Hand-over note: visit to the robotics software customer

The customer writes navigation software and trains other teams to do so. They need a ready-to-fly quadcopter development drone: their programs run under Linux on board, see depth and colour ahead, see the ground below, and know position and heading. Today each team builds its own aircraft and loses weeks.

What they asked for:
- 2,000 a year, at a middle price.
- Payload 655 g, on their standard plate: four M3 holes, 58 x 84 mm, under the aircraft. The payload is up to 40 mm deep and must clear the floor when parked.
- Hover for 0.33 h without payload.
- At most 1.4 kg ready to fly, without payload.
- It must pass a 550 mm square cage hatch with its rotors turning, and stand no taller than 200 mm on its storage shelf.
- It uses the four-cell 14.8 V packs that they own: 46 to 50 mm wide, up to 150 mm long and 32 mm high, with XT60 plugs. Packs are changed by hand between flights.
- Outdoors in dry weather, 0 to 40 °C.
- Landings at 1 m/s with full payload. People also grab the aircraft by its highest point: allow 30 N sideways there.
- A crashed user program must not bring it down, and the pilot must be able to stop the rotors from the transmitter.
- A screen and a USB 3 device must plug in without opening anything.

On our side: we are a small maker of electronic and mechanical equipment. We stock no carbon-fibre sheet and will not start for this job. Our moulding supplier takes no part longer than 260 mm. Assembly is by hand at benches.

**Design reasoning**

**Loads to design for**

I budget 897 g for the aircraft and 380 g for a 4 Ah pack: 1,277 g, or 1,932 g with payload. That weighs 19.0 N. For a 1 m/s landing I assume that the frame gives 5 mm, so the peak is 1.93 x 1² / 0.005 = 386 N, or 97 N a leg and about 20 g.

**Lift inside a 550 mm hatch**

1. *Rotors: four, 230 mm, hubs on a 360 mm diagonal.* I estimate 7.9 N each at 9,000 rpm, 31.6 N in all, which is 1.7 times the full weight. Thrust at a given speed goes with the fourth power of diameter, so 200 mm blades would give 18.1 N and not leave the ground. With 280 mm blades and the same tip gap the aircraft would be 585 mm across. At 230 mm it is 485 mm, with 24.6 mm between tips.

2. *Direct-drive motors.* A 22.5 x 10 mm stator at 780 rpm/V gives 0.0122 N m/A. The controller's 10 A limit gives 0.12 N m; the propeller needs 0.11 at full thrust. Hover at 1,932 g needs 0.11 x 19.0 / 31.6 = 0.066 N m, under the 0.09 rating, so full thrust is for short bursts. Stator, magnets and bearings are bought. We make the bell and base, so that the bell's vents open into the propeller hub and air passes through the windings.

3. *Shaft and hub.* Torque goes from bell to propeller above the bearings. The 4 mm journal carries thrust and side load in two 684 bearings, and an E-clip under the lower one holds the rotor down. The propeller screws on by hand with M6, right- or left-hand, so that motor torque tightens it. The controllers never brake.

**A frame without carbon**

4. *Routed G10: 2 mm decks, 4 mm arms, 1.5 mm legs.* A one-piece moulded frame would be 285 mm long, over the 260 mm limit. Aluminium arms of equal weight would be about 2.8 mm thick, similar in stiffness, but would yield at some 40% of the moment that breaks G10. Under full thrust the arm sees 7.9 N x 82 mm / (27.5 x 4² / 6 mm³) = 9 MPa beside its inner slot. Stiffness and landings govern, not thrust.

5. *Two decks 41 mm apart on eight aluminium spacers, with the pack between them.* On top, the pack would lie at blade height: the corners of a 150 x 50 mm pack would be 114.9 mm from the hubs, inside the 115 mm blade circle. In the bay, a 32 mm pack on its 1 mm pad and under its strap stays 2.3 mm below the cable ties. It slides in from behind against two rubber buffers.

6. *Legs of paired plates, splayed at 45 degrees.* They leave the space under the lower deck to the payload and the downward camera. The plates tab into the lower deck and the arms.

**Keeping user code away from flight**

7. *Two computers.* A separate flight controller has its own sensors and takes the radio directly, so a hung Linux program cannot block the pilot. Both boards share a case on four rubber balls, which isolate the inertial sensor from rotor vibration. The case's walls clear the blade circles by about 6 mm; its front mounts lie below the blades.

8. *Cooling.* The module makes 6 W. Its pad, squeezed to 0.75 mm over 30 x 20 mm, costs about 2.5 K at 3 W/m K. A 30 mm fan blows on the finned sink.

**Keeping the compass away from the current**

9. *GPS and compass on a 9 mm laminate mast.* Hover draws 12.6 A through battery contacts 7.2 mm apart. At 25 mm that gives up to 29 µT, over half the earth's field; at 75 mm, 3 µT. So the head stands high rather than on the power cover. Keys in both sockets hold its heading.

**Current and leads**

10. *Each speed controller hangs under its arm*, in the propeller's wash, with short motor leads. Grouped at the centre, the four 50 x 24 mm boards would compete with the pack and the case for room. The tail power board gives each a 15 A fuse and makes 5 V at 4 A for the computer. A second converter, behind its own 2 A fuse, makes 5 V at 1 A for the flight controller. The full draw is about 42 A, through a 60 A XT60 socket.

11. *Leads.* The front controllers' leads are tied under the deck; the rear ones pass through the arms. Rubber grommets line the five slots where these and the camera leads turn over laminate edges; the motor leads hang clear in theirs. Camera leads rise through one slot at the nose. There are no hoses.

**Making 2,000 a year**

- Decks, arms, legs and soles: routed from G10 sheet, no tooling. Inside corners take the cutter's radius, so tabs have relief cuts and slots have round ends.
- Case, power cover, camera and GPS housings: moulded ASA, for sunlight; drafted, mostly with 1.2 to 1.5 mm walls.
- Propellers and mast foot: moulded PA6-GF30. Propellers have brass thread inserts.
- Spacers, standoffs, motor bases, bells, flux rings and shafts: turned; bases are then drilled and tapped, and bells milled.
- Mast: sawn from laminate tube. Heat sink: skived aluminium. Camera window: cut from acrylic sheet.
- Boards: machine placed. Insulating sheet and pads: die-cut.

**Assembly and service**

1. Build the motors. Press the shaft into the upper bearing with its inner ring backed, then the lower bearing on both rings, so that no press force passes the balls.
2. Fit motor and speed controller to each arm; build the legs.
3. Fit arms, mast foot, power board, receiver and the forward cameras' housing to the top deck.
4. Fit the down camera to the lower deck, stand spacers and legs on it, lower the top deck on and tighten.
5. Mount the open case, plug in its leads, then close the lid and power cover. Fit the GPS head.
6. Strap in the pack and spin on the propellers.

Packs and propellers change without tools. A speed controller comes off with four screws, once the power cover is off and its plugs are out; at the front its two cable ties must be cut too.

**Check against the brief**

- Payload 655 g: met on estimated thrust, 1.7 times full weight; thrust to be tested. The holes are as given. The lowest screw heads in the payload's area are 48.8 mm over the floor, against 40 mm needed.
- Hover 0.33 h: missed. 59.2 Wh / 187 W = 19.0 minutes to an empty pack, against 19.8 needed, and about 15 with a fifth kept back. Even the largest pack allowed, about 74 Wh at the same density, would give only about 17 with that reserve, or 21 to an empty pack, as its extra 90 g or so raises the draw to some 207 W. Question to the customer: is that enough, or would they buy packs with more energy for their weight?
- 1.4 kg: not shown yet. The mass budget gives 1,277 g, but some 1,367 g with the largest pack; the aircraft and the customer's heaviest pack must be weighed before release.
- 550 mm and 200 mm: met, 485 and 182 mm, if the aircraft passes the hatch square to it; across the diagonal it measures 590 mm.
- Packs: met, with little room for the largest. At 50 mm wide it has 1 mm a side between the spacers. A 32 mm pack slides in 1 mm under the receiver, so the receiver's aerials and the down camera's ribbon are led over its path, with about 1 mm to spare.
- Landing at 1 m/s: to be tested. I estimate 200 MPa in the deck against 340, with all four legs sharing the load; the stress when one or two touch first is still to be worked out.
- 30 N at the top: the mast sees 30 x 73 mm / 57 mm³ = 38 MPa, against G10's 340. Its bonds and plastic sockets are to be tested.
- 0 to 40 °C: to be tested. Dry weather only: windings and controllers are open to air and dust.
- User program crash: provided for by the separate controller, to be tested in flight. An electrical fault in a shared 5 V converter could stop both computers, so the flight controller has its own converter and fuse. They take about 116 mm² of the power board's open middle, which is some 34 x 19 mm. The computer's converter and the other fuses share that space; they are not modelled, so the board's layout is still to be proved.
- Stop from the transmitter: provided by the radio's kill switch, to be tested. There is no stop button on the aircraft; the battery plug isolates it.
- Screen and USB 3: provided for, through windows in the left wall; the sockets are not modelled, so the fit of the plugs is to be tested. The screen needs a micro HDMI lead, and a USB device an OTG adapter.
- Middle price and 2,000 a year: not costed. The 108 screws and 56 magnets are fitted by hand, so bench hours and parts must be added up before release.
- Shop limits: met; the longest moulding is the 230 mm propeller.

Weak spot to test: the frame's resonance. With 3 mm arms I estimate it at 105 to 113 Hz, and hover runs from 94 Hz to about 6,970 rpm, or 116 Hz, at full mass. So the arms are 4 mm, at a cost of some 30 g. Stiffness goes with the cube of thickness, which raises the estimate by up to (4/3)^1.5 = 1.54 times, to 162 to 174 Hz, less what the decks give. The motors' slower bobbing, 70 g on 7.9 N / 0.8 mm, lies near 60 Hz; 5 mm arms would bring it to 83 Hz, too close to hover. Before the first flights a tap test with the motors on must show no resonance near the hover speeds, and vibration must be logged in those flights.

Weak spots still open: full thrust lifts each motor by an estimated 0.8 mm, and by more as far as the decks give. The blades pass less than 5 mm over the power cover. A 20 g landing presses the motors down by some 1.4 mm; what the decks and blades add must be worked out, and the cover lowered if they can touch. At the controller's limit the motor plugs carry 8.2 A rms of their 8.5, but only in short bursts: hover at full mass takes 8.2 x 0.066 / 0.12 = 4.5 A. Their heating at 40 °C is to be measured, and the controller's limit reduced if they run too hot.

design.py (build123d, millimetres) builds the pieces and their assembly, and ends with product, the parts list, where each made piece names the folder of its shop programs. Its other words: bodies: what moves as one, the first standing still; joins: how the copies of a body hold; joints: a tree, each at 0 in the pose drawn; cables: drawn only; order: each copy with the way it comes from, and how far; show: about six seconds of the product at work; in_place: wound, tied or threaded where it sits; carries: the load of its use; yearly: how many are made in a year; spec: the ratings, loads, sizes and flows of such a product; drives: what moves each axis; tools: tool points with their payload; balances: it walks, flies, swims or balances. Part 1 of 3:

FILE: design.py
import functools
import math

from build123d import *


UP = (Align.CENTER, Align.CENTER, Align.MIN)
DOWN = (Align.CENTER, Align.CENTER, Align.MAX)
SIDES = (-1, 1)
QUADRANTS = [(sx, sy) for sy in SIDES for sx in SIDES]
DRAFT = 1

# ---------------------------------------------------------------- frame
DIAGONAL = 360
HUB = DIAGONAL / 2 * math.cos(math.radians(45))
PLATE_T, ARM_T, LEG_T = 2, 4, 1.5
LOWER_Z, ARM_Z = 50.5, 89.5  # undersides
BAY_Z, DECK_Z = LOWER_Z + PLATE_T, ARM_Z + ARM_T
DECK_TOP = DECK_Z + PLATE_T
M3_CLEAR, M2_CLEAR = 3.2, 2.4
RELIEF_R = 1.1  # router's relief at the root of each tab
TAB_W, TAB_PLAY = 5, 0.2

DECK_OUTLINE = [(38, 45), (48, 56), (48, 113), (37, 120)]  # one quarter
LOWER_OUTLINE = [(33, 62), (38, 70), (38, 97), (30, 103)]
CABLE_SLOT_Y, CABLE_SLOT = -69, (50, 8)
PLUG_SLOT = (14, 8)  # with its grommet it passes an XT30 plug
TAIL_NOTCH = (17.6, 14.5)  # for the battery's socket
NOSE_SLOTS = [(-87, 30, 7), (-106, 30, 10)]  # y, width, length
DECK_WINDOW = (36, 70)  # under the case
TIE_SPAN, TIE_ROOM, TIE_T, TIE_W, TIE_Y = 4.4, 3.5, 1, 2.5, 20
TIE_X = (DECK_WINDOW[0] + TIE_SPAN) / 2
GROMMET_T, GROMMET_LIP = 0.8, 0.9
SPACER_X, SPACER_YS, SPACER_D = 29, (30, 85), 6
SPACER_TAP = 8
ARM_BOLTS = [(39, 71), (39, 99)]

ARM_ANGLE, ARM_TIP_R = 25.5, 15
ARM_EDGE = [(-98, -23), (-9, -11), (-9, 11), (-80, 21)]  # along and across the arm, from the hub
ARM_ROOT = [(35, 104.5), (23.5, 90), (23.5, 80), (35, 64.5)]
LEAD_SLOT_U, LEAD_SLOT = -22, (16, 9)  # passes the motor's plug, and stands 1.5 or more clear of its leads
WIRE_SLOT_U = -80
CLIP_RELIEF_D = 8

LEG_Y, LEG_GAP = 85, 15
LEG_IN, LEG_HIP, LEG_SHOULDER = 27, 39, 40.5
LEG_EDGE = [(91.5, 0), (107.5, 0), (111.5, 11), (71, 48)]  # heel, toe, tip, knee
LEG_TAB_DROP, LEG_TOP_TAB = 4.2, 32
LEG_WINDOWS, LEG_WINDOW = [(54.5, 51), (76, 30.5)], (13.5, 7)
LEG_BOLTS, LEG_SPACER_D = [(40, 59.5), (99, 11)], 5
SOLE_AT, SOLE_W = (99, 4), 16

BATTERY, BATTERY_Y, BATTERY_CAP = (46, 140, 30), -14, 4
STRAP_Y, STRAP_W, STRAP_T = 17, 14, 1.2
STRAP_SLOT_X, STRAP_SLOT_W = 24.5, 4  # for packs of 46 to 50 wide
TRUSS_Y, TRUSS = 53, (38, 40)
BATTERY_PAD = (44, 64, 1)
BATTERY_Z = BAY_Z + BATTERY_PAD[2]
BUFFER_X, BUFFER_D, BUFFER_H, BUFFER_TAP = 17, 8, 12, 5  # the pack's front stop
PAYLOAD_HOLES = (58, 84)  # four M3 about the centre of mass
DOWN_CAMERA, DOWN_CAMERA_Y, DOWN_WINDOW_D = (22, 14), -95, 8  # on the lower plate's nose, looking through it

# ---------------------------------------------------------------- motor, from the arm's top
FOOT_D, FOOT_H, MOTOR_PCD = 20, 3, 15
TUBE_D, STATOR_BORE, TUBE_TOP = 11.4, 10.6, 16.5
BEARING_D, BEARING_OD, BEARING_W = 4, 9, 4  # 684ZZ
BEARING_ZS = (0.3, TUBE_TOP - BEARING_W)
TUBE_BORE = 7.8
STATOR_D, STATOR_Z, STATOR_H, SLOTS, COIL_END = 22.5, 8.8, 10, 12, 1.8
POLES, MAGNET_T, MAGNET_W, MAGNET_SEAT_W = 14, 1.5, 4.5, 4.6
MAGNET_TOP = STATOR_Z + STATOR_H
BELL_D, RING_BORE, RING_Z, RING_TOP, BELL_TOP = 28, 26, 8.3, 20.5, 22.5
BELL_EDGE_R, BELL_WEB, SPIGOT_BORE = 1.2, 1.3, 24
BELL_HUB_D, BELL_HUB_Z = 9, 17.8
VENTS, VENT_D, VENT_PCD = 6, 5, 16.5
PRESS, BOND = 0.02, 0.02  # interference on the diameter; film of adhesive on each side
BEARING_SEAT = BEARING_OD - 0.01  # N7, with retaining compound
PHASE_D, PHASE_BEND = 1.6, 4.9  # 20 AWG in silicone, cooled by the propeller's wash
SHIM_T, CLIP_T, CLIP_GROOVE_D, END_PLAY = 0.5, 0.6, 3.2, 0.05  # DIN 6799 size 3.2; the choice of shim sets the end play
CLIP_Z = BEARING_ZS[0] - SHIM_T - CLIP_T
SHAFT_END, SHOULDER_D, COLLAR_D, COLLAR_T = -2, 5.4, 7.5, 0.8
STUD_D, STUD_PITCH, STUD_TOP, NECK_D, NECK = 6, 1, 31, 4.6, (22, 24)  # M6

# ---------------------------------------------------------------- propeller, from the bell's top
PROP_D = 230
HUB_D, HUB_H, HUB_BAND = 26, 9, 2
HUB_CONE = [(11.2, 3.6), (8.9, 6.9), (6.4, HUB_H)]
HUB_BOSS_D, HUB_RIBS, HUB_RIB_W, HUB_POCKET_Z = 11, 6, 2, 3.6
HUB_DUCT_D, HUB_DUCT_Z = 19.2, 1.8  # a ring over the bell's vents, open to the pockets between the ribs
INSERT_D = 7.8
BLADE_LAND = 0.8  # blunt edges
# radius; y of leading and trailing edge; their heights; thickness
BLADE = [(10.8, 5.5, -5.5, 1, 1, 2.2), (15, 6, -6.5, 2, 0.7, 2.2), (23, 10, -10.5, 4.4, -1.3, 2.2), (34, 12, -12.7, 4.8, -2.2, 2.2),
         (52, 11.5, -12.5, 4.8, -1.8, 2), (72, 9.5, -11, 4.6, -0.4, 1.8), (92, 7, -9, 4.2, 1, 1.5), (106, 4.7, -7, 3.9, 2, 1.3),
         (PROP_D / 2, 0.5, -4, 3.4, 2.8, 1.1)]
BLADE_SECTIONS = 27
BLADE_ARCH, ARCH_RUN = 0.032, 20  # camber of the underside as a share of the chord; the length over which it grows from the root
# name, side, end, hand (1: anticlockwise from above), heading of the blades
ROTORS = [("front right", -1, -1, 1, 74), ("front left", 1, -1, -1, 68), ("rear right", -1, 1, -1, 68), ("rear left", 1, 1, 1, 40)]

# ---------------------------------------------------------------- boards
BOARD_T = 1.2
POST_D, POST_SPIGOT_D, POST_HOLE = 4.6, 3.6, 3.7
ESC, ESC_U, ESC_POSTS, ESC_DROP = (50, 24), -52, (22, 9), 5.5
PIN_PITCH, PEG_AHEAD = 3, 4.32  # Micro-Fit 3.0
ESC_PINS_X = 15.5
ESC_PADS, ESC_SIGNAL_X, WIRE_HOLE = (-16.6, 2.6), -21.8, 1.5
SOCKET, PLUG_OUT = (9.9, 3.6, 4.4), 4  # length, width less its ways, height

POST_H = 3
POWER, POWER_Y, POWER_T = (52, 42), 99, 1.6
POWER_Z = DECK_TOP + POST_H
POWER_POSTS = [(sx * x, y) for x, y in ((7.5, -18), (22, 17)) for sx in SIDES]
FRONT_BRANCH, REAR_BRANCH = (17.5, -13.5), (18.5, -3)  # middle of the pins of the speed controllers' sockets
POWER_SIGNALS = {-1: (13.5, 18), 1: (21.5, 7.5)}
POWER_5V, POWER_LINK = (2.1, -17.8), (0, 18)
FLIGHT_CONVERTER, FLIGHT_CONVERTER_AT = (10, 10, 3), (-9, -3)  # the flight controller's own supply
FLIGHT_FUSE, FLIGHT_FUSE_AT = (6, 2.7, 2.7), (-9, 5)
XT60_Y, XT60_PITCH, XT60 = 9.5, 7.2, (15.6, 18.2, 8.2)
XT30_PITCH, XT30, XT30_STATIONS = 5, (10.2, 5.2), (4, 8.5, 14.1, 18.5)  # from the pins: back, shoulder, nose, the plug's back
XT30_LUGS = (5.5, 5)
SHEET_T, SHEET_HOLE = 0.5, 5.4  # insulation between the power board and the deck
COVER, COVER_H, COVER_R, COVER_DIP = (57, 46), 17, 3, (17, 12, 4)
HOOD, HOOD_H = (71, 14.8), 13.5
COVER_BOSS, COVER_BOSS_H = (32, 11), 6.5

CASE, CASE_Y, WALL = (70, 92), -4, 1.5
SEAM_Z, BASE_H, LID_H = 110, 10.5, 15
CASE_FRONT_R, CASE_REAR_R = 2.5, 6
DAMPER_X, DAMPER_Y, DAMPER_NECK_D, EAR_D, EAR_T = 29, 54, 7, 15.5, 1.7
LUG, LUG_D, LUG_H = (38, -8), 5.4, 6
PILOT_D, BOSS_D = 1.8, 4.8  # for 2.2 mm thread-forming screws
FAN_AT, FAN, FAN_PITCH, COWL, COWL_H = (-6, -27), (30, 6), 24, 34, 8.3
COWL_ROOT_R, COWL_MOUTH_R = WALL / 2, 1.2  # where the cowl meets the lid, outside and inside
FAN_HOLE, FAN_SCREW, FAN_HEAD_D = 2.4, (3, 8), 5.5
# openings at the seam: wall, from, to, height over (or under) the seam
LID_NOTCHES = [("front", -26.5, 26, 6.7), ("left", -35, -19, 5.5), ("left", 4, 22, 7.3), ("left", 20, 30, 2), ("rear", -25, 14, 11.8)]
BASE_NOTCHES = [("front", 9, 20, -1.5), ("left", 9, 31, -2.4), ("left", -17, -12.5, -1), ("right", 21.5, 34.5, -8)]

COMPUTER, COMPUTER_X = (63, 88), 1.5
CONTROLLER, CONTROLLER_Y, STACK_PITCH, STACK_H = (52, 38), 24, 30.5, 6
CONTROLLER_Z = SEAM_Z + BOARD_T + STACK_H
STACK_HOLES = [(sx * STACK_PITCH / 2, CONTROLLER_Y + sy * STACK_PITCH / 2) for sx, sy in QUADRANTS]
COMPUTER_HOLES = [(sx * 28, -40.3) for sx in SIDES]
COMPUTER_PORTS = {"depth": (13, -41), "front camera": (-16.5, -39.3), "down camera": (-2.5, -39.3), "fan": (-24, 8.5), "link": (-22.7, 17),
                  "power": (-24, 28), "antenna 1": (28.4, -14.2), "antenna 2": (28.4, -7.8)}
COAX_SOCKET, COAX_TONGUE, SUPPLY_PLUG_OUT = (12, 4, 1.8), (8, 2.5, 1), 8
CONTROLLER_PORTS = {"gps": (6, 15.8), "motors": (-6, 15.8), "radio": (-21.6, 15), "link": (-22.7, -7)}
FIN_T, FIN_PITCH, FIN_H, FIN_L, FINS = 0.6, 1.8, 6, 27, 30
SINK, SINK_Y, SINK_T, SINK_POSTS = ((FINS - 1) * FIN_PITCH + FIN_T, 37.6), -16.6, 1.5, (22, 16.3)
MODULE, MODULE_X = (48, 24, 2.25), -4.5
THERMAL_PAD = (30, 20, 1)  # the sink squeezes it by a quarter
ANTENNA, ANTENNA_AT = (5, 30, 0.4), (30.3, 20)

# ---------------------------------------------------------------- cameras and GPS
BAR, BAR_R, BAR_DEPTH, BAR_WALL = (109, 14.3), 4, 9.5, 1.2
BAR_FACE_Y, BAR_HANG, BAR_PARTING = -116, ARM_T + 0.2, 3  # it hangs just under the corners of the arms
BAR_Z = DECK_Z - BAR_HANG - BAR[1] / 2
BAR_CHIN = [(4.5, 0), (8, -2), (22.5, -2), (26, 0)]
BAR_POST_X, BAR_POST_BACK, BAR_SEAT = 21, 6.8, 4.5
BAR_CABLE_X, BAR_CABLE_SLOT = 12, (12, 4)  # the slot passes the depth camera's plug
LENSES = [(-47, 9.6), (-35, 5.6), (-27, 7.8), (25, 9.6)]  # imager, colour camera, projector, imager
FACE_T, FACE_IN, FACE_PLAY = 1, 0.2, 0.2
EYE, EYE_DEPTH, EYE_DROP, EYE_LENS_D, EYE_ROOM = (11.4, 11), 6.6, 14.2, 6.2, 8.8
FORK_GAP, FORK_OUT, FORK_DEPTH, TRUNNION_D = 15, 11.5, 4.4, 3.8
PIVOT_D, PIVOT_PILOT, PIVOT_CLEAR = 1.5, 1.2, 1.8
EYE_Y = BAR_FACE_Y + BAR_PARTING + FORK_DEPTH / 2

MAST_Y, MAST_D, MAST_WALL = 57, 9, 1.5
MAST_FOOT_T, MAST_FOOT_W, MAST_FOOT_H, MAST_BOLT_PITCH, GUSSET_T = 3, 24, 13, 16, 1.8
MAST_NOTCH, MAST_KEY = (2.5, 3.5), (2.4, 2)  # width and depth; they hold the compass to the nose
GPS_Z, GPS_D, GPS_TOP_D, GPS_H, GPS_SIDE_H = 165.7, 61.5, 51.5, 16, 11.5
GPS_LIP, GPS_PCD, GPS_BOARD_Z, GPS_SEAT = (0.3, 1), 48, 8.5, 1
GPS_SCREW_ANGLES = (60, 150, 240, 320)  # one is out of step, so that the module fits one way only
MAST_L = GPS_Z + GPS_BOARD_Z - WALL - DECK_TOP - MAST_FOOT_T
GPS_CABLE_AT, GPS_CABLE_SLOT, GPS_RIB_W = (13, 3), (10, 4.5), 1.6  # the slot passes the plug
RECEIVER, RECEIVER_Y, TAPE_T, AERIAL_D = (25, 21, 6), 94.5, 1, 1.1


# ================================================================ helpers
def quartered(points):
    """The whole outline from its quarter at +x, +y."""
    half = points + [(-x, y) for x, y in reversed(points)]
    return half + [(-x, -y) for x, y in half]


def on_arm(u, v):
    """A point along and across the rear left arm, from its hub."""
    a = math.radians(ARM_ANGLE)
    return u * math.cos(a) - v * math.sin(a), u * math.sin(a) + v * math.cos(a)


def round_corners(sketch, corners, radius):
    fillet([v for v in sketch.vertices() if any(math.dist((v.X, v.Y), c) < 0.01 for c in corners)], radius)


def tab_slot(thickness):
    """Length and width of the round-ended slot for a tab."""
    return TAB_W + thickness - 0.4, thickness + TAB_PLAY


def reliefs(corners):
    """Centres of the cutter's reliefs; a corner is x, y and the two ways in which it opens."""
    step = (RELIEF_R - 0.03) * math.cos(math.radians(45))
    return [(x + dx * step, y + dy * step) for x, y, dx, dy in corners]


def turned(profile):
    """A solid of revolution about z from points (radius, z)."""
    with BuildPart() as part:
        with BuildSketch(Plane.XZ):
            Polygon(*profile, align=None)
        revolve(axis=Axis.Z)
    return part.part


def pin(d, z0, z1, draft=DRAFT):
    """A drafted pin, d across at z0, that narrows toward z1."""
    return turned([(0, z0), (d / 2, z0), (d / 2 - abs(z1 - z0) * math.tan(math.radians(draft)), z1), (0, z1)])


def drafted(sketch, z0, z1, draft=DRAFT):
    """A prism from the sketch at z0 that narrows toward z1."""
    return extrude(Pos(0, 0, z0) * sketch, abs(z1 - z0), dir=(0, 0, 1 if z1 > z0 else -1), taper=draft, mode=Mode.PRIVATE)


def make_top_deck():
    with BuildPart() as deck:
        with BuildSketch() as plan:
            Polygon(*quartered(DECK_OUTLINE), align=None)
            fillet(plan.vertices(), 4)
            RectangleRounded(*DECK_WINDOW, 5, mode=Mode.SUBTRACT)
            with Locations((0, CABLE_SLOT_Y)):
                RectangleRounded(*CABLE_SLOT, 2, mode=Mode.SUBTRACT)
            with Locations(*PLUG_SLOTS):
                RectangleRounded(*PLUG_SLOT, 2, rotation=90, mode=Mode.SUBTRACT)
            with Locations((0, TAIL_Y)):
                RectangleRounded(TAIL_NOTCH[0], 2 * TAIL_NOTCH[1], 1.5, mode=Mode.SUBTRACT)
            round_corners(plan, [(s * TAIL_NOTCH[0] / 2, TAIL_Y) for s in SIDES], 1.5)
            for y, width, length in NOSE_SLOTS:
                with Locations((0, y)):
                    RectangleRounded(width, length, 2, mode=Mode.SUBTRACT)
            with GridLocations(2 * (TIE_X + TIE_T) + TIE_SPAN, 2 * TIE_Y, 2, 2):
                SlotOverall(TIE_W + 2 * TIE_T, 2 * TIE_T, rotation=90, mode=Mode.SUBTRACT)
            with Locations(*DAMPERS):
                Circle(DAMPER_NECK_D / 2, mode=Mode.SUBTRACT)
            with Locations(*SPACERS[0], *SPACERS[1], *BOLTS, *MAST_BOLTS):
                Circle(M3_CLEAR / 2, mode=Mode.SUBTRACT)
            with Locations(*BAR_POSTS, *[(x, POWER_Y + y) for x, y in POWER_POSTS + COVER_BOSSES]):
                Circle(M2_CLEAR / 2, mode=Mode.SUBTRACT)
        extrude(amount=PLATE_T)
    return deck.part


def make_arm():
    """Origin on the rotor's axis, in the middle of the plate; turned over it is the arm of the other hand."""
    edge = [on_arm(*p) for p in ARM_EDGE]
    root = [(x - HUB, y - HUB) for x, y in ARM_ROOT]
    with BuildPart() as arm:
        with BuildSketch() as plan:
            Polygon(*edge, *root, align=None)
            Circle(ARM_TIP_R)
            fillet([v for v in plan.vertices() if abs(math.hypot(v.X, v.Y) - ARM_TIP_R) < 0.01 and v.X < 0], 8)
            round_corners(plan, [edge[0], edge[-1], *root], 3)
            with Locations(Rot(0, 0, ARM_ANGLE)):
                Circle(CLIP_RELIEF_D / 2, mode=Mode.SUBTRACT)
                with PolarLocations(MOTOR_PCD / 2, 4):
                    Circle(M3_CLEAR / 2, mode=Mode.SUBTRACT)
                with Locations((LEAD_SLOT_U, 0)):
                    RectangleRounded(*LEAD_SLOT, 2, mode=Mode.SUBTRACT)
                with Locations((WIRE_SLOT_U, 0)):
                    RectangleRounded(*PLUG_SLOT, 2, rotation=90, mode=Mode.SUBTRACT)
                with Locations(*[(ESC_U + x, y) for x, y in ESC_HOLES]):
                    Circle(M2_CLEAR / 2, mode=Mode.SUBTRACT)
            with Locations((-HUB, -HUB)):
                with Locations(*ARM_BOLTS, (SPACER_X, SPACER_YS[1])):
                    Circle(M3_CLEAR / 2, mode=Mode.SUBTRACT)
                with Locations(*[(LEG_TOP_TAB + TAB_W / 2, LEG_Y + s * (LEG_GAP + LEG_T) / 2) for s in SIDES]):
                    SlotOverall(*tab_slot(LEG_T), mode=Mode.SUBTRACT)
        extrude(amount=ARM_T / 2, both=True)
    return arm.part


def truss_window():
    """Four triangles that leave a cross of webs."""
    with BuildSketch() as window:
        Rectangle(*TRUSS)
        for s in SIDES:
            Rectangle(2 * TRUSS[0], 5, rotation=s * math.degrees(math.atan2(TRUSS[1], TRUSS[0])), mode=Mode.SUBTRACT)
        fillet(window.vertices(), 2)
    return window.sketch


def make_lower_plate():
    window = truss_window()
    with BuildPart() as plate:
        with BuildSketch() as plan:
            Polygon(*quartered(LOWER_OUTLINE), align=None)
            fillet(plan.vertices(), 3)
            with Locations((0, -TRUSS_Y), (0, TRUSS_Y)):
                add(window, mode=Mode.SUBTRACT)
            with GridLocations(2 * STRAP_SLOT_X, 2 * STRAP_Y, 2, 2):
                SlotOverall(STRAP_W + 5, STRAP_SLOT_W, rotation=90, mode=Mode.SUBTRACT)
            with Locations(*[(sx * (LEG_IN + TAB_W / 2), sy * LEG_Y + s * (LEG_GAP + LEG_T) / 2) for sx, sy in QUADRANTS for s in SIDES]):
                SlotOverall(*tab_slot(LEG_T), mode=Mode.SUBTRACT)
            with Locations(*SPACERS[0], *SPACERS[1], *BUFFERS, *GridLocations(*PAYLOAD_HOLES, 2, 2)):
                Circle(M3_CLEAR / 2, mode=Mode.SUBTRACT)
            with Locations((0, DOWN_CAMERA_Y)):
                Circle(DOWN_WINDOW_D / 2, mode=Mode.SUBTRACT)
            with Locations((0, LEG_Y)):
                SlotOverall(32, 10, mode=Mode.SUBTRACT)
        extrude(amount=PLATE_T)
    return plate.part


def make_leg_plate():
    """Drawn flat: x is the distance from the aircraft's middle, y the height over the floor."""
    low, high = BAY_Z - LEG_TAB_DROP, DECK_Z - 0.3
    tab_in, tab_out = LEG_TOP_TAB, LEG_TOP_TAB + TAB_W
    with BuildPart() as leg:
        with BuildSketch() as side:
            Polygon((LEG_IN, low), (LEG_IN + TAB_W, low), (LEG_IN + TAB_W, BAY_Z), (LEG_HIP, BAY_Z), *LEG_EDGE, (LEG_SHOULDER, ARM_Z),
                    (tab_out, ARM_Z), (tab_out, high), (tab_in, high), (tab_in, ARM_Z), (LEG_IN, ARM_Z), align=None)
            round_corners(side, LEG_EDGE[:2], 1.5)
            round_corners(side, LEG_EDGE[2:], 4)
            round_corners(side, [(LEG_HIP, BAY_Z)], 1.5)
            round_corners(side, [(LEG_IN, low), (LEG_IN + TAB_W, low), (tab_out, high), (tab_in, high)], 0.6)
            with Locations(*reliefs([(LEG_IN + TAB_W, BAY_Z, 1, -1), (tab_out, ARM_Z, 1, 1), (tab_in, ARM_Z, -1, 1)])):
                Circle(RELIEF_R, mode=Mode.SUBTRACT)
            with Locations(*LEG_WINDOWS):
                SlotOverall(*LEG_WINDOW, rotation=-45, mode=Mode.SUBTRACT)
            with Locations(SOLE_AT):
                SlotOverall(*tab_slot(PLATE_T), mode=Mode.SUBTRACT)
            with Locations(*LEG_BOLTS):
                Circle(M3_CLEAR / 2, mode=Mode.SUBTRACT)
        extrude(amount=LEG_T / 2, both=True)
    return leg.part


def make_sole_plate():
    gap = LEG_GAP - 0.1
    with BuildPart() as sole:
        with BuildSketch():
            RectangleRounded(SOLE_W, gap, 1)
            RectangleRounded(TAB_W, LEG_GAP + 2 * LEG_T + 0.4, 0.4)
            with Locations(*reliefs([(sx * TAB_W / 2, sy * gap / 2, sx, sy) for sx, sy in QUADRANTS])):
                Circle(RELIEF_R, mode=Mode.SUBTRACT)
        extrude(amount=PLATE_T / 2, both=True)
    return sole.part


def spacer(d, length):
    """A round spacer, M3 at both ends; a short one is tapped right through."""
    with BuildPart() as part:
        Cylinder(d / 2, length, align=UP)
        chamfer(part.edges().filter_by(GeomType.CIRCLE), 0.3)
        if length < 2 * SPACER_TAP:
            Cylinder(1.5, length, align=UP, mode=Mode.SUBTRACT)
        else:
            hole = turned([(0, 0), (1.5, 0), (1.5, SPACER_TAP), (1.25, SPACER_TAP), (1.25, SPACER_TAP + 2), (0, SPACER_TAP + 2.75)])
            with Locations(Pos(), Pos(0, 0, length) * Rot(180, 0, 0)):
                add(hole, mode=Mode.SUBTRACT)
    return part.part


def make_deck_spacer():
    return spacer(SPACER_D, DECK_Z - BAY_Z)


def make_arm_spacer():
    return spacer(SPACER_D, ARM_Z - BAY_Z)


def make_leg_spacer():
    return spacer(LEG_SPACER_D, LEG_GAP)


# ================================================================ motor
def make_motor_base():
    low, high = BEARING_ZS[0] + BEARING_W, BEARING_ZS[1]
    seat, lead = BEARING_SEAT / 2, 0.3
    with BuildPart() as base:
        with BuildSketch(Plane.XZ):
            Polygon((seat + lead, 0), (FOOT_D / 2, 0), (FOOT_D / 2, FOOT_H - lead), (FOOT_D / 2 - lead, FOOT_H), (TUBE_D / 2, FOOT_H),
                    (TUBE_D / 2, STATOR_Z), (STATOR_BORE / 2 - BOND, STATOR_Z), (STATOR_BORE / 2 - BOND, TUBE_TOP - 0.2),
                    (STATOR_BORE / 2 - BOND - 0.2, TUBE_TOP), (seat + lead, TUBE_TOP), (seat, TUBE_TOP - lead), (seat, high),
                    (TUBE_BORE / 2, high), (TUBE_BORE / 2, low), (seat, low), (seat, lead), align=None)
        revolve(axis=Axis.Z)
        with PolarLocations(MOTOR_PCD / 2, 4):
            Cylinder(1.5, FOOT_H, align=UP, mode=Mode.SUBTRACT)  # M3
    return base.part


def make_stator_core():
    with BuildPart() as core:
        with BuildSketch():
            Circle(STATOR_D / 2)
            Circle(STATOR_D / 2 - 0.9, mode=Mode.SUBTRACT)
            with PolarLocations(STATOR_D / 2, SLOTS, start_angle=180 / SLOTS):
                Rectangle(3, 1.3, mode=Mode.SUBTRACT)
            with PolarLocations(8.4, SLOTS):
                Rectangle(4.6, 1.8)
            Circle(6.6)
            Circle(STATOR_BORE / 2, mode=Mode.SUBTRACT)
        extrude(amount=STATOR_H)
    return core.part


def make_stator_winding():
    with BuildPart() as coil:
        with BuildSketch(Plane.YZ.offset(6.9)):
            with Locations((0, STATOR_H / 2)):
                SlotOverall(STATOR_H + 2 * COIL_END, 3.5, rotation=90)
                Rectangle(1.8, STATOR_H, mode=Mode.SUBTRACT)
        extrude(amount=3.2)
    links = turned([(6.2, -1.5), (7.6, -1.5), (7.6, -0.4), (6.2, -0.4)])
    with BuildPart() as winding:
        add(links)
        with PolarLocations(0, SLOTS):
            add(coil.part)
    return winding.part


def make_magnet():
    outer = RING_BORE / 2 - BOND
    with BuildPart() as magnet:
        with BuildSketch():
            Circle(outer)
            Circle(outer - MAGNET_T, mode=Mode.SUBTRACT)
            with Locations((outer, 0)):
                Rectangle(outer, MAGNET_W, mode=Mode.INTERSECT)
        extrude(amount=STATOR_H)
    return magnet.part


def make_flux_ring():
    with BuildPart() as ring:
        Cylinder(BELL_D / 2, RING_TOP - RING_Z, align=UP)
        Cylinder(RING_BORE / 2, RING_TOP - RING_Z, align=UP, mode=Mode.SUBTRACT)
    return ring.part


def make_bell():
    """The teeth on its spigot space the magnets, which stop on the floors between them."""
    spigot, under = RING_BORE / 2 - BOND, BELL_HUB_Z
    web = BELL_TOP - BELL_WEB
    with BuildPart() as bell:
        with BuildSketch(Plane.XZ) as section:
            Polygon((STUD_D / 2 + 0.3, BELL_HUB_Z), (BELL_HUB_D / 2, BELL_HUB_Z), (BELL_HUB_D / 2, web), (SPIGOT_BORE / 2, web),
                    (SPIGOT_BORE / 2, under), (spigot - 0.3, under), (spigot, under + 0.3), (spigot, RING_TOP), (BELL_D / 2, RING_TOP),
                    (BELL_D / 2, BELL_TOP), (STUD_D / 2, BELL_TOP), (STUD_D / 2, BELL_HUB_Z + 0.3), align=None)
            round_corners(section, [(BELL_D / 2, BELL_TOP)], BELL_EDGE_R)
        revolve(axis=Axis.Z)
        with Locations((0, 0, web)), PolarLocations(VENT_PCD / 2, VENTS):
            Cylinder(VENT_D / 2, BELL_WEB, align=UP, mode=Mode.SUBTRACT)
        with Locations((0, 0, under)), PolarLocations(SPIGOT_BORE / 2, POLES):
            Box(2 * MAGNET_T, MAGNET_SEAT_W, MAGNET_TOP - under, align=UP, mode=Mode.SUBTRACT)
    return bell.part


SHAFT_PROFILE = [
    (BEARING_D / 2 - 0.3, SHAFT_END), (BEARING_D / 2, SHAFT_END + 0.3), (BEARING_D / 2, CLIP_Z - END_PLAY),
    (CLIP_GROOVE_D / 2, CLIP_Z - END_PLAY), (CLIP_GROOVE_D / 2, CLIP_Z + CLIP_T), (BEARING_D / 2, CLIP_Z + CLIP_T),
    (BEARING_D / 2, TUBE_TOP - 1), (BEARING_D / 2 - 0.15, TUBE_TOP - 1), (BEARING_D / 2 - 0.15, TUBE_TOP), (SHOULDER_D / 2, TUBE_TOP),
    (SHOULDER_D / 2, BELL_HUB_Z - COLLAR_T), (COLLAR_D / 2, BELL_HUB_Z - COLLAR_T), (COLLAR_D / 2, BELL_HUB_Z),
    ((STUD_D + PRESS) / 2, BELL_HUB_Z), ((STUD_D + PRESS) / 2, NECK[0]), (NECK_D / 2, NECK[0]), (NECK_D / 2, NECK[1]),
    (STUD_D / 2, NECK[1]), (STUD_D / 2, STUD_TOP - 0.7), (STUD_D / 2 - 0.7, STUD_TOP)]


def make_rotor_shaft():
    """The collar carries the bell; the propeller, screwed on the M6 stud, clamps it there."""
    with BuildPart() as shaft:
        with BuildSketch(Plane.XZ):
            Polygon((0, SHAFT_END), *SHAFT_PROFILE, (0, STUD_TOP), align=None)
        revolve(axis=Axis.Z)
    return shaft.part


# ================================================================ propellers
def blade_rows():
    """The blade's sizes at even steps, on curves through BLADE that never overshoot it."""
    rates = [[(v - u) / (b[0] - a[0]) for u, v in zip(a, b)] for a, b in zip(BLADE, BLADE[1:])]
    slopes = [rates[0], *([2 * p * q / (p + q) if p * q > 0 else 0 for p, q in zip(a, b)] for a, b in zip(rates, rates[1:])), rates[-1]]
    rows = []
    for i in range(BLADE_SECTIONS):
        r = BLADE[0][0] + (BLADE[-1][0] - BLADE[0][0]) * i / (BLADE_SECTIONS - 1)
        k = max(j for j in range(len(rates)) if BLADE[j][0] <= r)
        h = BLADE[k + 1][0] - BLADE[k][0]
        t = (r - BLADE[k][0]) / h
        rows.append([(1 + 2 * t) * (1 - t) ** 2 * a + t * (1 - t) ** 2 * h * p + t * t * (3 - 2 * t) * b + t * t * (t - 1) * h * q
                     for a, b, p, q in zip(BLADE[k], BLADE[k + 1], slopes[k], slopes[k + 1])])
    return rows


def blade_arch(r, chord):
    return BLADE_ARCH * chord * min(max((r - BLADE[0][0]) / ARCH_RUN, 0), 1)


def aerofoil(row, hand):
    """A hollow-bottomed section, thickest a third of the chord behind the leading edge: 7.9 N and 0.11 N m at 9000 rpm."""
    r, lead_y, trail_y, lead_z, trail_z, thickness = row
    arch = blade_arch(r, lead_y - trail_y)

    def at(chord, rise):
        return Vector(r, hand * (lead_y + (trail_y - lead_y) * chord), lead_z + (trail_z - lead_z) * chord + rise - BLADE_LAND / 2)

    def surface(rise, swell):
        return Edge.make_bezier(at(0, rise), at(0.08, rise + 1.65 * swell + 0.4 * arch), at(0.55, rise + swell + 2 * arch), at(1, rise))

    lands = [Edge.make_line(at(chord, 0), at(chord, BLADE_LAND)) for chord in (0, 1)]
    return Wire([surface(BLADE_LAND, thickness - BLADE_LAND), lands[1], surface(0, 0), lands[0]])


def hub_pocket():
    """Its inner part goes through to the duct: the six pass 135 mm2 of air from the motor's 118 mm2 of vents."""
    half = math.radians(180 / HUB_RIBS)
    apex = HUB_RIB_W / 2 / math.sin(half)
    with BuildSketch() as pocket:
        Polygon((apex, 0), (HUB_D / 2 + 1, -(HUB_D / 2 + 1 - apex) * math.tan(half)), (HUB_D / 2 + 1, (HUB_D / 2 + 1 - apex) * math.tan(half)), align=None)
        Circle(HUB_BOSS_D / 2, mode=Mode.SUBTRACT)
        fillet(pocket.vertices(), 0.8)
    ledge = turned([(HUB_DUCT_D / 2, HUB_DUCT_Z), (HUB_D, HUB_DUCT_Z), (HUB_D, HUB_POCKET_Z), (HUB_DUCT_D / 2 + 0.1, HUB_POCKET_Z)])
    return drafted(pocket.sketch, HUB_DUCT_Z, HUB_H + 1, -DRAFT) - ledge


def propeller(hand):
    blade = Solid.make_loft([aerofoil(row, hand) for row in blade_rows()])
    pocket = hub_pocket()
    duct = turned([(HUB_BOSS_D / 2 - 0.2, 0), (HUB_DUCT_D / 2 + 0.8, 0), (HUB_DUCT_D / 2, HUB_DUCT_Z), (HUB_BOSS_D / 2, HUB_DUCT_Z)])
    with BuildPart() as prop:
        with BuildSketch(Plane.XZ):
            with BuildLine():
                Polyline(HUB_CONE[-1], (INSERT_D / 2, HUB_H), (INSERT_D / 2, 0), (HUB_D / 2, 0), (HUB_D / 2, HUB_BAND), HUB_CONE[0])
                ThreePointArc(*HUB_CONE)
            make_face()
        revolve(axis=Axis.Z)
        with PolarLocations(0, HUB_RIBS, start_angle=180 / HUB_RIBS):
            add(pocket, mode=Mode.SUBTRACT)
        with PolarLocations(0, 2):
            add(blade)
        add(duct, mode=Mode.SUBTRACT)
    return prop.part


def make_propeller_ccw():
    return propeller(1)


def make_propeller_cw():
    return propeller(-1)


def make_hub_insert():
    return sleeve(STUD_D, INSERT_D, HUB_H)


# ================================================================ boards and what stands on them
def board(size, thickness, corner, holes):
    """A bare board; holes are (diameter, places)."""
    with BuildPart() as part:
        with BuildSketch():
            RectangleRounded(*size, corner)
            for d, places in holes:
                with Locations(*places):
                    Circle(d / 2, mode=Mode.SUBTRACT)
        extrude(amount=thickness)
    return part.part


def make_speed_controller():
    return board(ESC, BOARD_T, 2, [(POST_HOLE, ESC_HOLES), (3, [(ESC_PINS_X + PEG_AHEAD, 0)]), (1, ESC_PINS), (WIRE_HOLE, ESC_WIRES)])


def make_power_board():
    def at_branches(x, y):
        return [(place * Pos(s * x, y)).position for place in BRANCHES for s in SIDES]

    wires = [(s * POWER_5V[0], POWER_5V[1]) for s in SIDES]
    return board(POWER, POWER_T, 3, [(POST_HOLE, POWER_POSTS), (2.7, XT60_PINS), (1.9, at_branches(XT30_PITCH / 2, 0)), (1, at_branches(*XT30_LUGS)), (WIRE_HOLE, wires)])


def make_insulating_sheet():
    with BuildPart() as sheet:
        with BuildSketch():
            RectangleRounded(*POWER, 3)
            with Locations(*POWER_POSTS):
                Circle(SHEET_HOLE / 2, mode=Mode.SUBTRACT)
            with Locations((0, TAIL_Y - POWER_Y)):
                RectangleRounded(TAIL_NOTCH[0], 2 * TAIL_NOTCH[1], 1.5, mode=Mode.SUBTRACT)
        extrude(amount=SHEET_T)
    return sheet.part


def make_computer_board():
    x, y = COMPUTER_PORTS["power"]
    socket = [(3, [(x - PEG_AHEAD, y)]), (1, [(x, y + s * PIN_PITCH / 2) for s in SIDES])]
    return board(COMPUTER, BOARD_T, 5, [(M2_CLEAR, COMPUTER_HOLES + STACK_HOLES), (POST_HOLE, SINK_HOLES), *socket])


def make_flight_controller():
    return board(CONTROLLER, BOARD_T, 3, [(M2_CLEAR, [(x, y - CONTROLLER_Y) for x, y in STACK_HOLES])])


def post(height):
    """A standoff, M2 right through, whose spigot is soldered into the board under z = 0."""
    with BuildPart() as part:
        Cylinder(POST_D / 2, height, align=UP)
        chamfer(part.edges().sort_by(Axis.Z)[-1], 0.2)
        Cylinder(POST_SPIGOT_D / 2, BOARD_T, align=DOWN)
        chamfer(part.edges().sort_by(Axis.Z)[0], 0.2)
        Hole(1)
    return part.part


def make_controller_standoff():
    return post(ESC_DROP)


def make_board_post():
    return post(POST_H)


def micro_fit_socket(ways):
    """Hangs under z = 0, the row of pins at x = 0, the mouth toward +x."""
    length, width, height = SOCKET[0], SOCKET[1] + ways * PIN_PITCH, SOCKET[2]
    with BuildPart() as socket:
        with Locations((length / 2 - 1, 0, 0)):
            Box(length, width, height, align=DOWN)
        with Locations((length - 4, 0, -height / 2)):
            Box(6, width - 2, height - 1.4, mode=Mode.SUBTRACT)
        with Locations((length - 3, 0, -height)):
            Box(2.4, 1.6, 0.8, align=DOWN)  # latch ramp
        with GridLocations(0, PIN_PITCH, 1, ways):
            Cylinder(0.45, BOARD_T + 1, align=UP)
        with Locations((PEG_AHEAD, 0, 0)):
            Cylinder(1.45, BOARD_T + 0.6, align=UP)
    return socket.part


def micro_fit_plug(ways, out):
    length, width, height = SOCKET[0], SOCKET[1] + ways * PIN_PITCH, SOCKET[2]
    rear, barb = length - 1 + out, length - 4.3
    with BuildPart() as plug:
        with BuildSketch(Plane.XZ):  # the latch drops behind the socket's ramp
            Polygon(*[(x, z - height) for x, z in [(rear - 1.2, 0.3), (rear - 1.2, -0.9), (barb, -0.9), (barb, -0.2), (barb - 1.4, -1.5), (rear, -1.5), (rear, 0.3)]], align=None)
        extrude(amount=1.5, both=True)
        with Locations((length - 4, 0, -height / 2)):
            Box(6, width - 2, height - 1.4)
        with Locations((length - 1 + out / 2, 0, -height / 2)):
            Box(out, width - 2, height - 0.4)
        with Locations(Plane.YZ.offset(rear)), Locations((0, -height / 2)), GridLocations(PIN_PITCH, 0, ways, 1):
            Box(2.2, 2.2, 2, mode=Mode.SUBTRACT)
    return plug.part


def xt_outline(width, height, inset):
    """The section of an XT plug; the bevelled side is its minus pole."""
    with BuildSketch() as outline:
        with Locations((0, height / 2)):
            Rectangle(width - 2 * inset, height - 2 * inset)
        chamfer(outline.vertices().group_by(Axis.X)[0], 0.32 * height - inset / 2)
    return outline.sketch


def make_battery_socket():
    """XT60, lying: the pins at y = 0, the mouth toward +y."""
    shell, room = xt_outline(*XT60[::2], 0), xt_outline(*XT60[::2], 0.8)
    with BuildPart() as socket:
        extrude(Plane.XZ.offset(1.8) * shell, -XT60[1])
        extrude(Plane.XZ.offset(1.8 - XT60[1]) * room, 7.5, mode=Mode.SUBTRACT)
        with GridLocations(XT60_PITCH, 0, 2, 1):
            Cylinder(1.3, POWER_T + 1, align=DOWN)
    return socket.part


def make_battery_plug():
    shell, nose = xt_outline(*XT60[::2], 0), xt_outline(*XT60[::2], 0.8 - PRESS)
    with BuildPart() as plug:
        extrude(Plane.XZ.offset(1.8 - XT60[1]) * nose, 7.5)
        extrude(Plane.XZ.offset(1.8 - XT60[1]) * shell, -8)
    return plug.part


def make_branch_socket():
    """XT30, lying: the pins at y = 0, the nose toward +y."""
    back, shoulder, tip, _ = XT30_STATIONS
    shell, nose = xt_outline(*XT30, 0), xt_outline(*XT30, 0.6)
    with BuildPart() as socket:
        extrude(Plane.XZ.offset(-back) * shell, back - shoulder)
        extrude(Plane.XZ.offset(-shoulder) * nose, shoulder - tip)
        with Locations((0, back / 2 - 0.5, XT30[1] / 2)), GridLocations(XT30_PITCH, 0, 2, 1):
            Box(2, back + 1, 2)
        with Locations((0, 0, -POWER_T - 1)), GridLocations(XT30_PITCH, 0, 2, 1):
            Cylinder(0.9, POWER_T + 1 + XT30[1] / 2, align=UP)
    return socket.part


def make_branch_plug():
    _, shoulder, tip, back = XT30_STATIONS
    shell, room = xt_outline(*XT30, 0), xt_outline(*XT30, 0.6 + PRESS)
    with BuildPart() as plug:
        extrude(Plane.XZ.offset(-shoulder) * shell, shoulder - back)
        extrude(Plane.XZ.offset(-shoulder) * room, shoulder - tip, mode=Mode.SUBTRACT)
    return plug.part


def make_coax_socket():
    """For the depth camera's lead; its mouth is toward -y."""
    with BuildPart() as socket:
        Box(*COAX_SOCKET, align=UP)
        with Locations((0, (COAX_TONGUE[1] - COAX_SOCKET[1]) / 2, COAX_SOCKET[2] / 2)):
            Box(*COAX_TONGUE, mode=Mode.SUBTRACT)
    return socket.part


def make_coax_plug():
    width, length, height = COAX_SOCKET
    with BuildPart() as plug:
        with Locations((0, -length, 0)):
            Box(width - 2, length, height, align=UP)
        with Locations((0, (COAX_TONGUE[1] - length) / 2, height / 2)):
            Box(COAX_TONGUE[0] + PRESS, COAX_TONGUE[1], COAX_TONGUE[2] + PRESS)
    return plug.part


def make_heat_sink():
    with BuildPart() as sink:
        Box(*SINK, SINK_T, align=UP)
        with GridLocations(2 * SINK_POSTS[0], 2 * SINK_POSTS[1], 2, 2):
            Hole(M2_CLEAR / 2)
        with Locations((0, 0, SINK_T)), GridLocations(FIN_PITCH, 0, FINS, 1):
            Box(FIN_T, FIN_L, FIN_H, align=UP)
    return sink.part


def slab(width, length, height, corner=0.5):
    with BuildPart() as part:
        with BuildSketch():
            RectangleRounded(width, length, corner)
        extrude(amount=height)
    return part.part


def make_thermal_pad():
    return slab(*THERMAL_PAD, 1)


def make_fan():
    size, height = FAN
    with BuildPart() as fan:
        with BuildSketch():
            RectangleRounded(size, size, 3)
            Circle(size / 2 - 0.8, mode=Mode.SUBTRACT)
            with GridLocations(FAN_PITCH, FAN_PITCH, 2, 2):
                Circle(FAN_HOLE / 2, mode=Mode.SUBTRACT)
        extrude(amount=height)
        Cylinder(7, height - 0.5, align=UP)
        with PolarLocations(10.5, 4):
            Box(8, 1.2, 0.8, align=UP)
        with Locations((0, 0, height / 2 + 0.3)), PolarLocations(10, 7):
            Box(7, 5, 0.5, rotation=(40, 0, 0))
    return fan.part


# ================================================================ computer case: origin in the middle of the seam
def case_outline(inset=0):
    with BuildSketch() as outline:
        Rectangle(CASE[0] - 2 * inset, CASE[1] - 2 * inset)
        fillet(outline.vertices().group_by(Axis.Y)[0], CASE_FRONT_R - inset)
        fillet(outline.vertices().group_by(Axis.Y)[-1], CASE_REAR_R - inset)
    return outline.sketch


def notch(wall, start, end, height, beyond=1, size=CASE):
    """An opening from the seam through one wall and beyond it, its sides drafted."""
    lean, out = abs(height) * math.tan(math.radians(3)), 1 if wall in ("front", "left") else -1
    plane = Plane.XZ.offset(out * size[1] / 2) if wall in ("front", "rear") else Plane.YZ.offset(out * size[0] / 2)
    with BuildPart() as cutter:
        with BuildSketch(plane.offset(-out * (WALL + 0.6))):
            Polygon((start, 0), (end, 0), (end - lean, height), (start + lean, height), align=None)
        extrude(amount=WALL + 0.6 + beyond, dir=plane.z_dir * out)
    return cutter.part


def eased(solid, end, radius):
    """The solid with the edges of its top (end -1) or bottom (end 0) face rounded."""
    return solid.fillet(radius, solid.faces().sort_by(Axis.Z)[end].edges())


def boss_roots(builder, z):
    """The circles where bosses meet the floor at z."""
    return [e for e in builder.edges().filter_by(GeomType.CIRCLE) if e.is_closed and abs(e.arc_center.Z - z) < 0.01 and 2 < e.radius < 10]


@functools.cache
def base_skin():
    return eased(drafted(case_outline(), 0, -BASE_H), 0, 2.1)

def make_case_base():
    skin, room = base_skin(), eased(drafted(case_outline(WALL), 0, WALL - BASE_H), 0, 0.6)
    notches = [notch(*n) for n in BASE_NOTCHES]
    lug, pilot = pin(LUG_D, 0, -LUG_H), pin(PILOT_D, 0, 0.5 - LUG_H, 0.5)
    boss, deep_pilot = pin(BOSS_D + 0.3, 1 - BASE_H, 0), pin(PILOT_D, 0, 2 - BASE_H, 0.5)
    with BuildPart() as base:
        add(skin)
        with BuildSketch():  # ears for the dampers
            with GridLocations(2 * DAMPER_X, 2 * DAMPER_Y, 2, 2):
                Circle(EAR_D / 2)
            with GridLocations(2 * DAMPER_X - 2, DAMPER_Y + CASE[1] / 2 - 4, 2, 2):
                Rectangle(EAR_D - 3.5, DAMPER_Y - CASE[1] / 2 + 4)
            with GridLocations(2 * DAMPER_X, 2 * DAMPER_Y, 2, 2):
                Circle(DAMPER_NECK_D / 2, mode=Mode.SUBTRACT)
        extrude(amount=-EAR_T)
        for s in SIDES:  # lugs for the lid, each on a gusset
            with Locations((s * LUG[0], LUG[1])):
                add(lug)
            with BuildSketch(Plane.XZ.offset(-LUG[1])):
                Polygon((s * (LUG[0] - 1.4), 0), (s * (LUG[0] - 1.4), -LUG_H), (s * (CASE[0] / 2 - 1), -LUG_H - 2), (s * (CASE[0] / 2 - 1), 0), align=None)
            extrude(amount=1.4, both=True)
        add(room, mode=Mode.SUBTRACT)
        add(notches, mode=Mode.SUBTRACT)
        with Locations(*[(COMPUTER_X + x, y) for x, y in COMPUTER_HOLES + STACK_HOLES]):
            add(boss)
            add(deep_pilot, mode=Mode.SUBTRACT)
        fillet(boss_roots(base, WALL - BASE_H), 0.5)
        with Locations(*[(s * LUG[0], LUG[1]) for s in SIDES]):
            add(pilot, mode=Mode.SUBTRACT)
    return base.part


def cowl_foot(builder, z):
    """The edges where the cowl's walls meet the lid's top or ceiling at z."""
    return builder.faces().filter_by(Plane.XY).filter_by_position(Axis.Z, z - 0.01, z + 0.01)[0].inner_wires()[0].edges()


@functools.cache
def lid_skin():
    """The lid's outside, with the fan's cowl and the countersinks for the fan's screws."""
    top, depth = LID_H + COWL_H, (FAN_HEAD_D - M3_CLEAR) / 2
    tray = eased(drafted(case_outline(), 0, LID_H), -1, 1)
    cowl = eased(drafted(Pos(*FAN_AT) * RectangleRounded(COWL, COWL, 2, mode=Mode.PRIVATE), LID_H, top), -1, 1)
    countersink = turned([(0, top), (FAN_HEAD_D / 2, top), (M3_CLEAR / 2, top - depth), (0, top - depth)])
    with BuildPart() as skin:
        add([tray, cowl])
        fillet(cowl_foot(skin, LID_H), COWL_ROOT_R)
        with Locations(FAN_AT), GridLocations(FAN_PITCH, FAN_PITCH, 2, 2):
            add(countersink, mode=Mode.SUBTRACT)
    return skin.part


def make_case_lid():
    skin, room = lid_skin(), eased(drafted(case_outline(WALL), 0, LID_H - WALL), -1, 0.4)
    ceiling = LID_H + COWL_H - WALL
    fan_room = eased(drafted(Pos(*FAN_AT) * RectangleRounded(COWL - 2 * WALL, COWL - 2 * WALL, 1), LID_H - WALL, ceiling), -1, 0.3)
    notches = [notch(*n) for n in LID_NOTCHES]
    with BuildPart() as lid:
        add(skin)
        with BuildSketch():
            with Locations((0, LUG[1])):
                SlotOverall(2 * LUG[0] + LUG_D + 0.6, LUG_D + 0.6)
                with GridLocations(2 * LUG[0], 0, 2, 1):
                    Circle(M2_CLEAR / 2, mode=Mode.SUBTRACT)
        extrude(amount=WALL)
        add([room, fan_room, *notches], mode=Mode.SUBTRACT)
        fillet(cowl_foot(lid, LID_H - WALL), COWL_MOUTH_R)
        with BuildSketch(Plane.XY.offset(ceiling)):  # the fan's grille
            with Locations(FAN_AT):
                for radius, mode in ((13.8, Mode.ADD), (11, Mode.SUBTRACT), (9.5, Mode.ADD), (6.7, Mode.SUBTRACT)):
                    Circle(radius, mode=mode)
                for angle in (45, -45):
                    Rectangle(FAN[0], 2, rotation=angle, mode=Mode.SUBTRACT)
                with GridLocations(FAN_PITCH, FAN_PITCH, 2, 2):
                    Circle(M3_CLEAR / 2)
        extrude(amount=WALL, mode=Mode.SUBTRACT)
    return lid.part


def make_damper():
    """A hollow rubber ball with a neck and a flange at each end; z = 0 on the deck."""
    neck, ear = DAMPER_NECK_D / 2, SEAM_Z - DECK_TOP
    with BuildPart() as damper:
        with BuildSketch(Plane.XZ):
            with BuildLine():
                Polyline((5, 0), (neck, 0), (neck, -PLATE_T), (5.2, -PLATE_T), (4.6, -PLATE_T - 1.8), (2.3, -PLATE_T - 1.8), (2.3, 1.2), (4, 1.4))
                ThreePointArc((4, 1.4), (5.9, 6.5), (4.5, 10.6))
                Polyline((4.5, 10.6), (2.3, 11.4), (2.3, ear + 3.5), (5, ear + 3.5), (6, ear + 2.2), (6, ear), (neck, ear), (neck, ear - EAR_T),
                         (6, ear - EAR_T), (6, 10.8))
                belly = ThreePointArc((6, 10.8), (7.3, 6.5), (5, 0))
            make_face()
            with Locations(belly @ 0.08, belly @ 0.2):
                Circle(0.3, mode=Mode.SUBTRACT)
        revolve(axis=Axis.Z)
        with Locations((0, 0, ear + 3.5)), PolarLocations(4.2, 8):
            Box(5, 1, 2.4, mode=Mode.SUBTRACT)
    return damper.part


# ================================================================ cover of the power board: origin on the deck, under the board's middle
def cover_shape(inset):
    """Its outside, or with an inset the room in it; the top dips behind the mast."""
    width, length, depth = COVER_DIP
    tray = drafted(RectangleRounded(COVER[0] - 2 * inset, COVER[1] - 2 * inset, COVER_R - inset, mode=Mode.PRIVATE), 0, COVER_H - inset)
    dip = Pos(0, -COVER[1] / 2) * RectangleRounded(width + 2 * inset, 2 * (length + inset), 1 + inset, mode=Mode.PRIVATE)
    return eased(tray, -1, 0.4 if inset else 1) - drafted(dip, COVER_H - depth - inset, COVER_H + 1, -DRAFT)


def cover_notches(beyond):
    """Ways for the plugs and leads, the battery's socket and two screw heads; all are open toward the deck."""
    y, half = REAR_BRANCH[1], HOOD[1] / 2 - WALL
    openings = [("front", s * FRONT_BRANCH[0] - half, s * FRONT_BRANCH[0] + half, 13) for s in SIDES] + [("front", -4.5, 4.5, 10), ("rear", -8.6, 8.6, 3.5)]
    screw_y = SPACER_YS[1] - POWER_Y
    for wall in ("left", "right"):
        openings += [(wall, y - half, y + half, HOOD_H - WALL), (wall, screw_y - 3.3, screw_y + 3.3, 2.2)]
    return [notch(*opening, beyond, COVER) for opening in openings]


@functools.cache
def cover_skin():
    hoods = eased(drafted(Pos(0, REAR_BRANCH[1]) * Rectangle(*HOOD, mode=Mode.PRIVATE), 0, HOOD_H, 3), -1, 0.6)
    return cover_shape(0) + hoods


def cover_pilots():
    return [Pos(*at) * pin(PILOT_D, 0, COVER_BOSS_H - 1.3, 0.5) for at in COVER_BOSSES]


def make_power_cover():
    skin, room, notches, pilots = cover_skin(), cover_shape(WALL), cover_notches((HOOD[0] - COVER[0]) / 2 + 1), cover_pilots()
    boss, web = pin(BOSS_D + 0.3, 0, COVER_BOSS_H), drafted(Pos(0, COVER_BOSS[1]) * Rectangle(2 * COVER_BOSS[0], 1.2), 0, COVER_BOSS_H - 0.5)
    with BuildPart() as cover:
        add([skin, web])
        with Locations(*COVER_BOSSES):
            add(boss)
        add([room, *notches, *pilots], mode=Mode.SUBTRACT)
    return cover.part


# ================================================================ cameras: drawn lying, the face at z = 0 and looking up
def bar_outline(inset=0):
    with BuildSketch() as outline:
        RectangleRounded(*BAR, BAR_R)
        Polygon(*[(x, y - BAR[1] / 2) for x, y in BAR_CHIN], align=None)
        round_corners(outline, [(x, y - BAR[1] / 2) for x, y in BAR_CHIN], 2)
        if inset:
            offset(amount=-inset)
    return outline.sketch


@functools.cache
def bar_skin():
    return drafted(bar_outline(), -BAR_PARTING, -BAR_DEPTH, 0.5)


def fork_prong(s):
    top, pivot = -BAR[1] / 2 + 0.6, -EYE_DROP
    inner = FORK_GAP / 2
    with BuildSketch() as prong:
        Polygon(*[(s * x, y) for x, y in [(inner, top), (inner, pivot - 4.7), (FORK_OUT - 1, pivot - 4.7), (FORK_OUT, pivot - 2), (FORK_OUT, pivot + 2), (14, top)][::s]], align=None)
    return drafted(prong.sketch, -BAR_PARTING, -BAR_PARTING - FORK_DEPTH, 0.5)


def bar_pins():
    """The holes that side cores form: two pilots in the top, and the pivot's holes."""
    top = [Pos(s * BAR_POST_X, BAR[1] / 2 + 0.2, -BAR_POST_BACK) * Rot(90, 0, 0) * pin(PILOT_D, 0, 7.8, 0.5) for s in SIDES]
    return top + [Pos(s * (FORK_OUT + 0.1), -EYE_DROP, BAR_FACE_Y - EYE_Y) * Rot(0, -90 * s, 0) * pin(PIVOT_CLEAR, 0, FORK_OUT - FORK_GAP / 2 + 0.3, 0.5) for s in SIDES]


def make_camera_housing():
    skin, rim = bar_skin(), drafted(bar_outline(), -BAR_PARTING, 0, 0.5)
    room = eased(drafted(bar_outline(BAR_WALL), 0, BAR_WALL - BAR_DEPTH, 0.5), 0, 0.4)
    prongs, pins = [fork_prong(s) for s in SIDES], bar_pins()
    boss = drafted(Pos(0, BAR[1] / 2 - 4.6) * Rectangle(4.2, 8), 0.5 - BAR_DEPTH, -BAR_SEAT)
    rib = drafted(Rectangle(1, BAR[1] - 1.2), 0.5 - BAR_DEPTH, -BAR_SEAT, 0.5)
    with BuildPart() as housing:
        add([skin, rim, *prongs])
        add(room, mode=Mode.SUBTRACT)
        with GridLocations(2 * BAR_POST_X, 0, 2, 1):  # bosses and ribs that seat the module
            add(boss)
        with GridLocations(44, 0, 3, 1):
            add(rib)
        with BuildSketch(Plane.XY.offset(-BAR_DEPTH)), Locations((BAR_CABLE_X, 0)):
            SlotOverall(*BAR_CABLE_SLOT)
        extrude(amount=BAR_WALL, mode=Mode.SUBTRACT)
        add(pins, mode=Mode.SUBTRACT)
    return housing.part


def make_camera_face():
    outline = bar_outline(BAR_WALL + FACE_PLAY)
    with BuildPart() as face:
        with BuildSketch():
            add(outline)
            for x, d in LENSES:
                with Locations((x, 0)):
                    Circle(d / 2, mode=Mode.SUBTRACT)
        extrude(amount=FACE_T)
    return face.part


def make_depth_module():
    """z = 0 on its back; the barrels reach the face."""
    body, front = BAR_SEAT - FACE_IN - FACE_T, BAR_SEAT - FACE_IN
    with BuildPart() as module:
        Box(104, 9.6, body, align=UP)
        for x, d in LENSES:
            r = d / 2 - FACE_PLAY
            with Locations((x, 0, body)):
                Cylinder(r, front - body, align=UP)
            with Locations((x, 0, front)):
                Cone(0.35 * r, 0.85 * r, 0.45 * r, align=DOWN, mode=Mode.SUBTRACT)
    return module.part


@functools.cache
def eye_skin():
    """The front camera's block; z = 0 through its trunnions."""
    outline = RectangleRounded(*EYE, 1, mode=Mode.PRIVATE)
    return drafted(outline, 0, EYE_DEPTH / 2) + drafted(outline, 0, -EYE_DEPTH / 2)


def eye_pins():
    return [Pos(s * FORK_GAP / 2, 0, 0) * Rot(0, -90 * s, 0) * pin(PIVOT_PILOT, 0, (FORK_GAP - EYE_ROOM) / 2 + 0.2, 0.5) for s in SIDES]


def make_camera_block():
    skin, pins = eye_skin(), eye_pins()
    room = drafted(RectangleRounded(EYE_ROOM, EYE_ROOM, 0.4), -EYE_DEPTH / 2, EYE_DEPTH / 2 - BAR_WALL, 0.5)
    with BuildPart() as block:
        add(skin)
        Cylinder(TRUNNION_D / 2, FORK_GAP, rotation=(0, 90, 0))
        add([room, *pins], mode=Mode.SUBTRACT)
        Hole(EYE_LENS_D / 2)
    return block.part


def make_front_camera():
    """z = 0 on the shoulder round its lens."""
    with BuildPart() as camera:
        with BuildSketch():
            RectangleRounded(8.5, 8.5, 0.5)
        extrude(amount=-4.5)
        Cylinder(EYE_LENS_D / 2 - 0.1, BAR_WALL + 0.3, align=UP)
        with Locations((0, 0, BAR_WALL + 0.3)):
            Cone(0.8, 2, 0.6, align=DOWN, mode=Mode.SUBTRACT)
    return camera.part


def make_camera_tape():
    with BuildPart() as tape:
        with BuildSketch():
            RectangleRounded(*DOWN_CAMERA, 2)
            Circle(DOWN_WINDOW_D / 2, mode=Mode.SUBTRACT)
        extrude(amount=TAPE_T)
    return tape.part


def make_down_camera():
    """z = 0 on the face of its board."""
    with BuildPart() as camera:
        with BuildSketch():
            RectangleRounded(*DOWN_CAMERA, 2)
        extrude(amount=-2.5)
        Cylinder(3.5, TAPE_T + PLATE_T, align=UP)
        with Locations((0, 0, TAPE_T + PLATE_T)):
            Cone(0.8, 2.5, 0.8, align=DOWN, mode=Mode.SUBTRACT)
    return camera.part


# ================================================================ GPS
@functools.cache
def gps_skin():
    lean = GPS_SIDE_H * math.tan(math.radians(3))
    with BuildPart() as skin:
        with BuildSketch(Plane.XZ) as section:
            Polygon((0, 0), (GPS_D / 2 + GPS_LIP[0], 0), (GPS_D / 2, GPS_LIP[1]), (GPS_D / 2 - lean, GPS_SIDE_H), (GPS_TOP_D / 2, GPS_H), (0, GPS_H), align=None)
            round_corners(section, [(GPS_D / 2 - lean, GPS_SIDE_H), (GPS_TOP_D / 2, GPS_H)], 1.5)
        revolve(axis=Axis.Z)
    return skin.part


def gps_screws():
    return Locations(*[Rot(0, 0, angle) * Pos(GPS_PCD / 2, 0) for angle in GPS_SCREW_ANGLES])


def mast_socket(d, mouth, floor):
    """A drafted bore with a key on its floor, on the side of the nose."""
    width, depth = MAST_KEY
    key = drafted(Pos(0, -MAST_D / 2) * Rectangle(width, 2 * MAST_WALL, mode=Mode.PRIVATE), floor, floor + math.copysign(depth, mouth - floor))
    return pin(d, mouth, floor, 0.5) - key
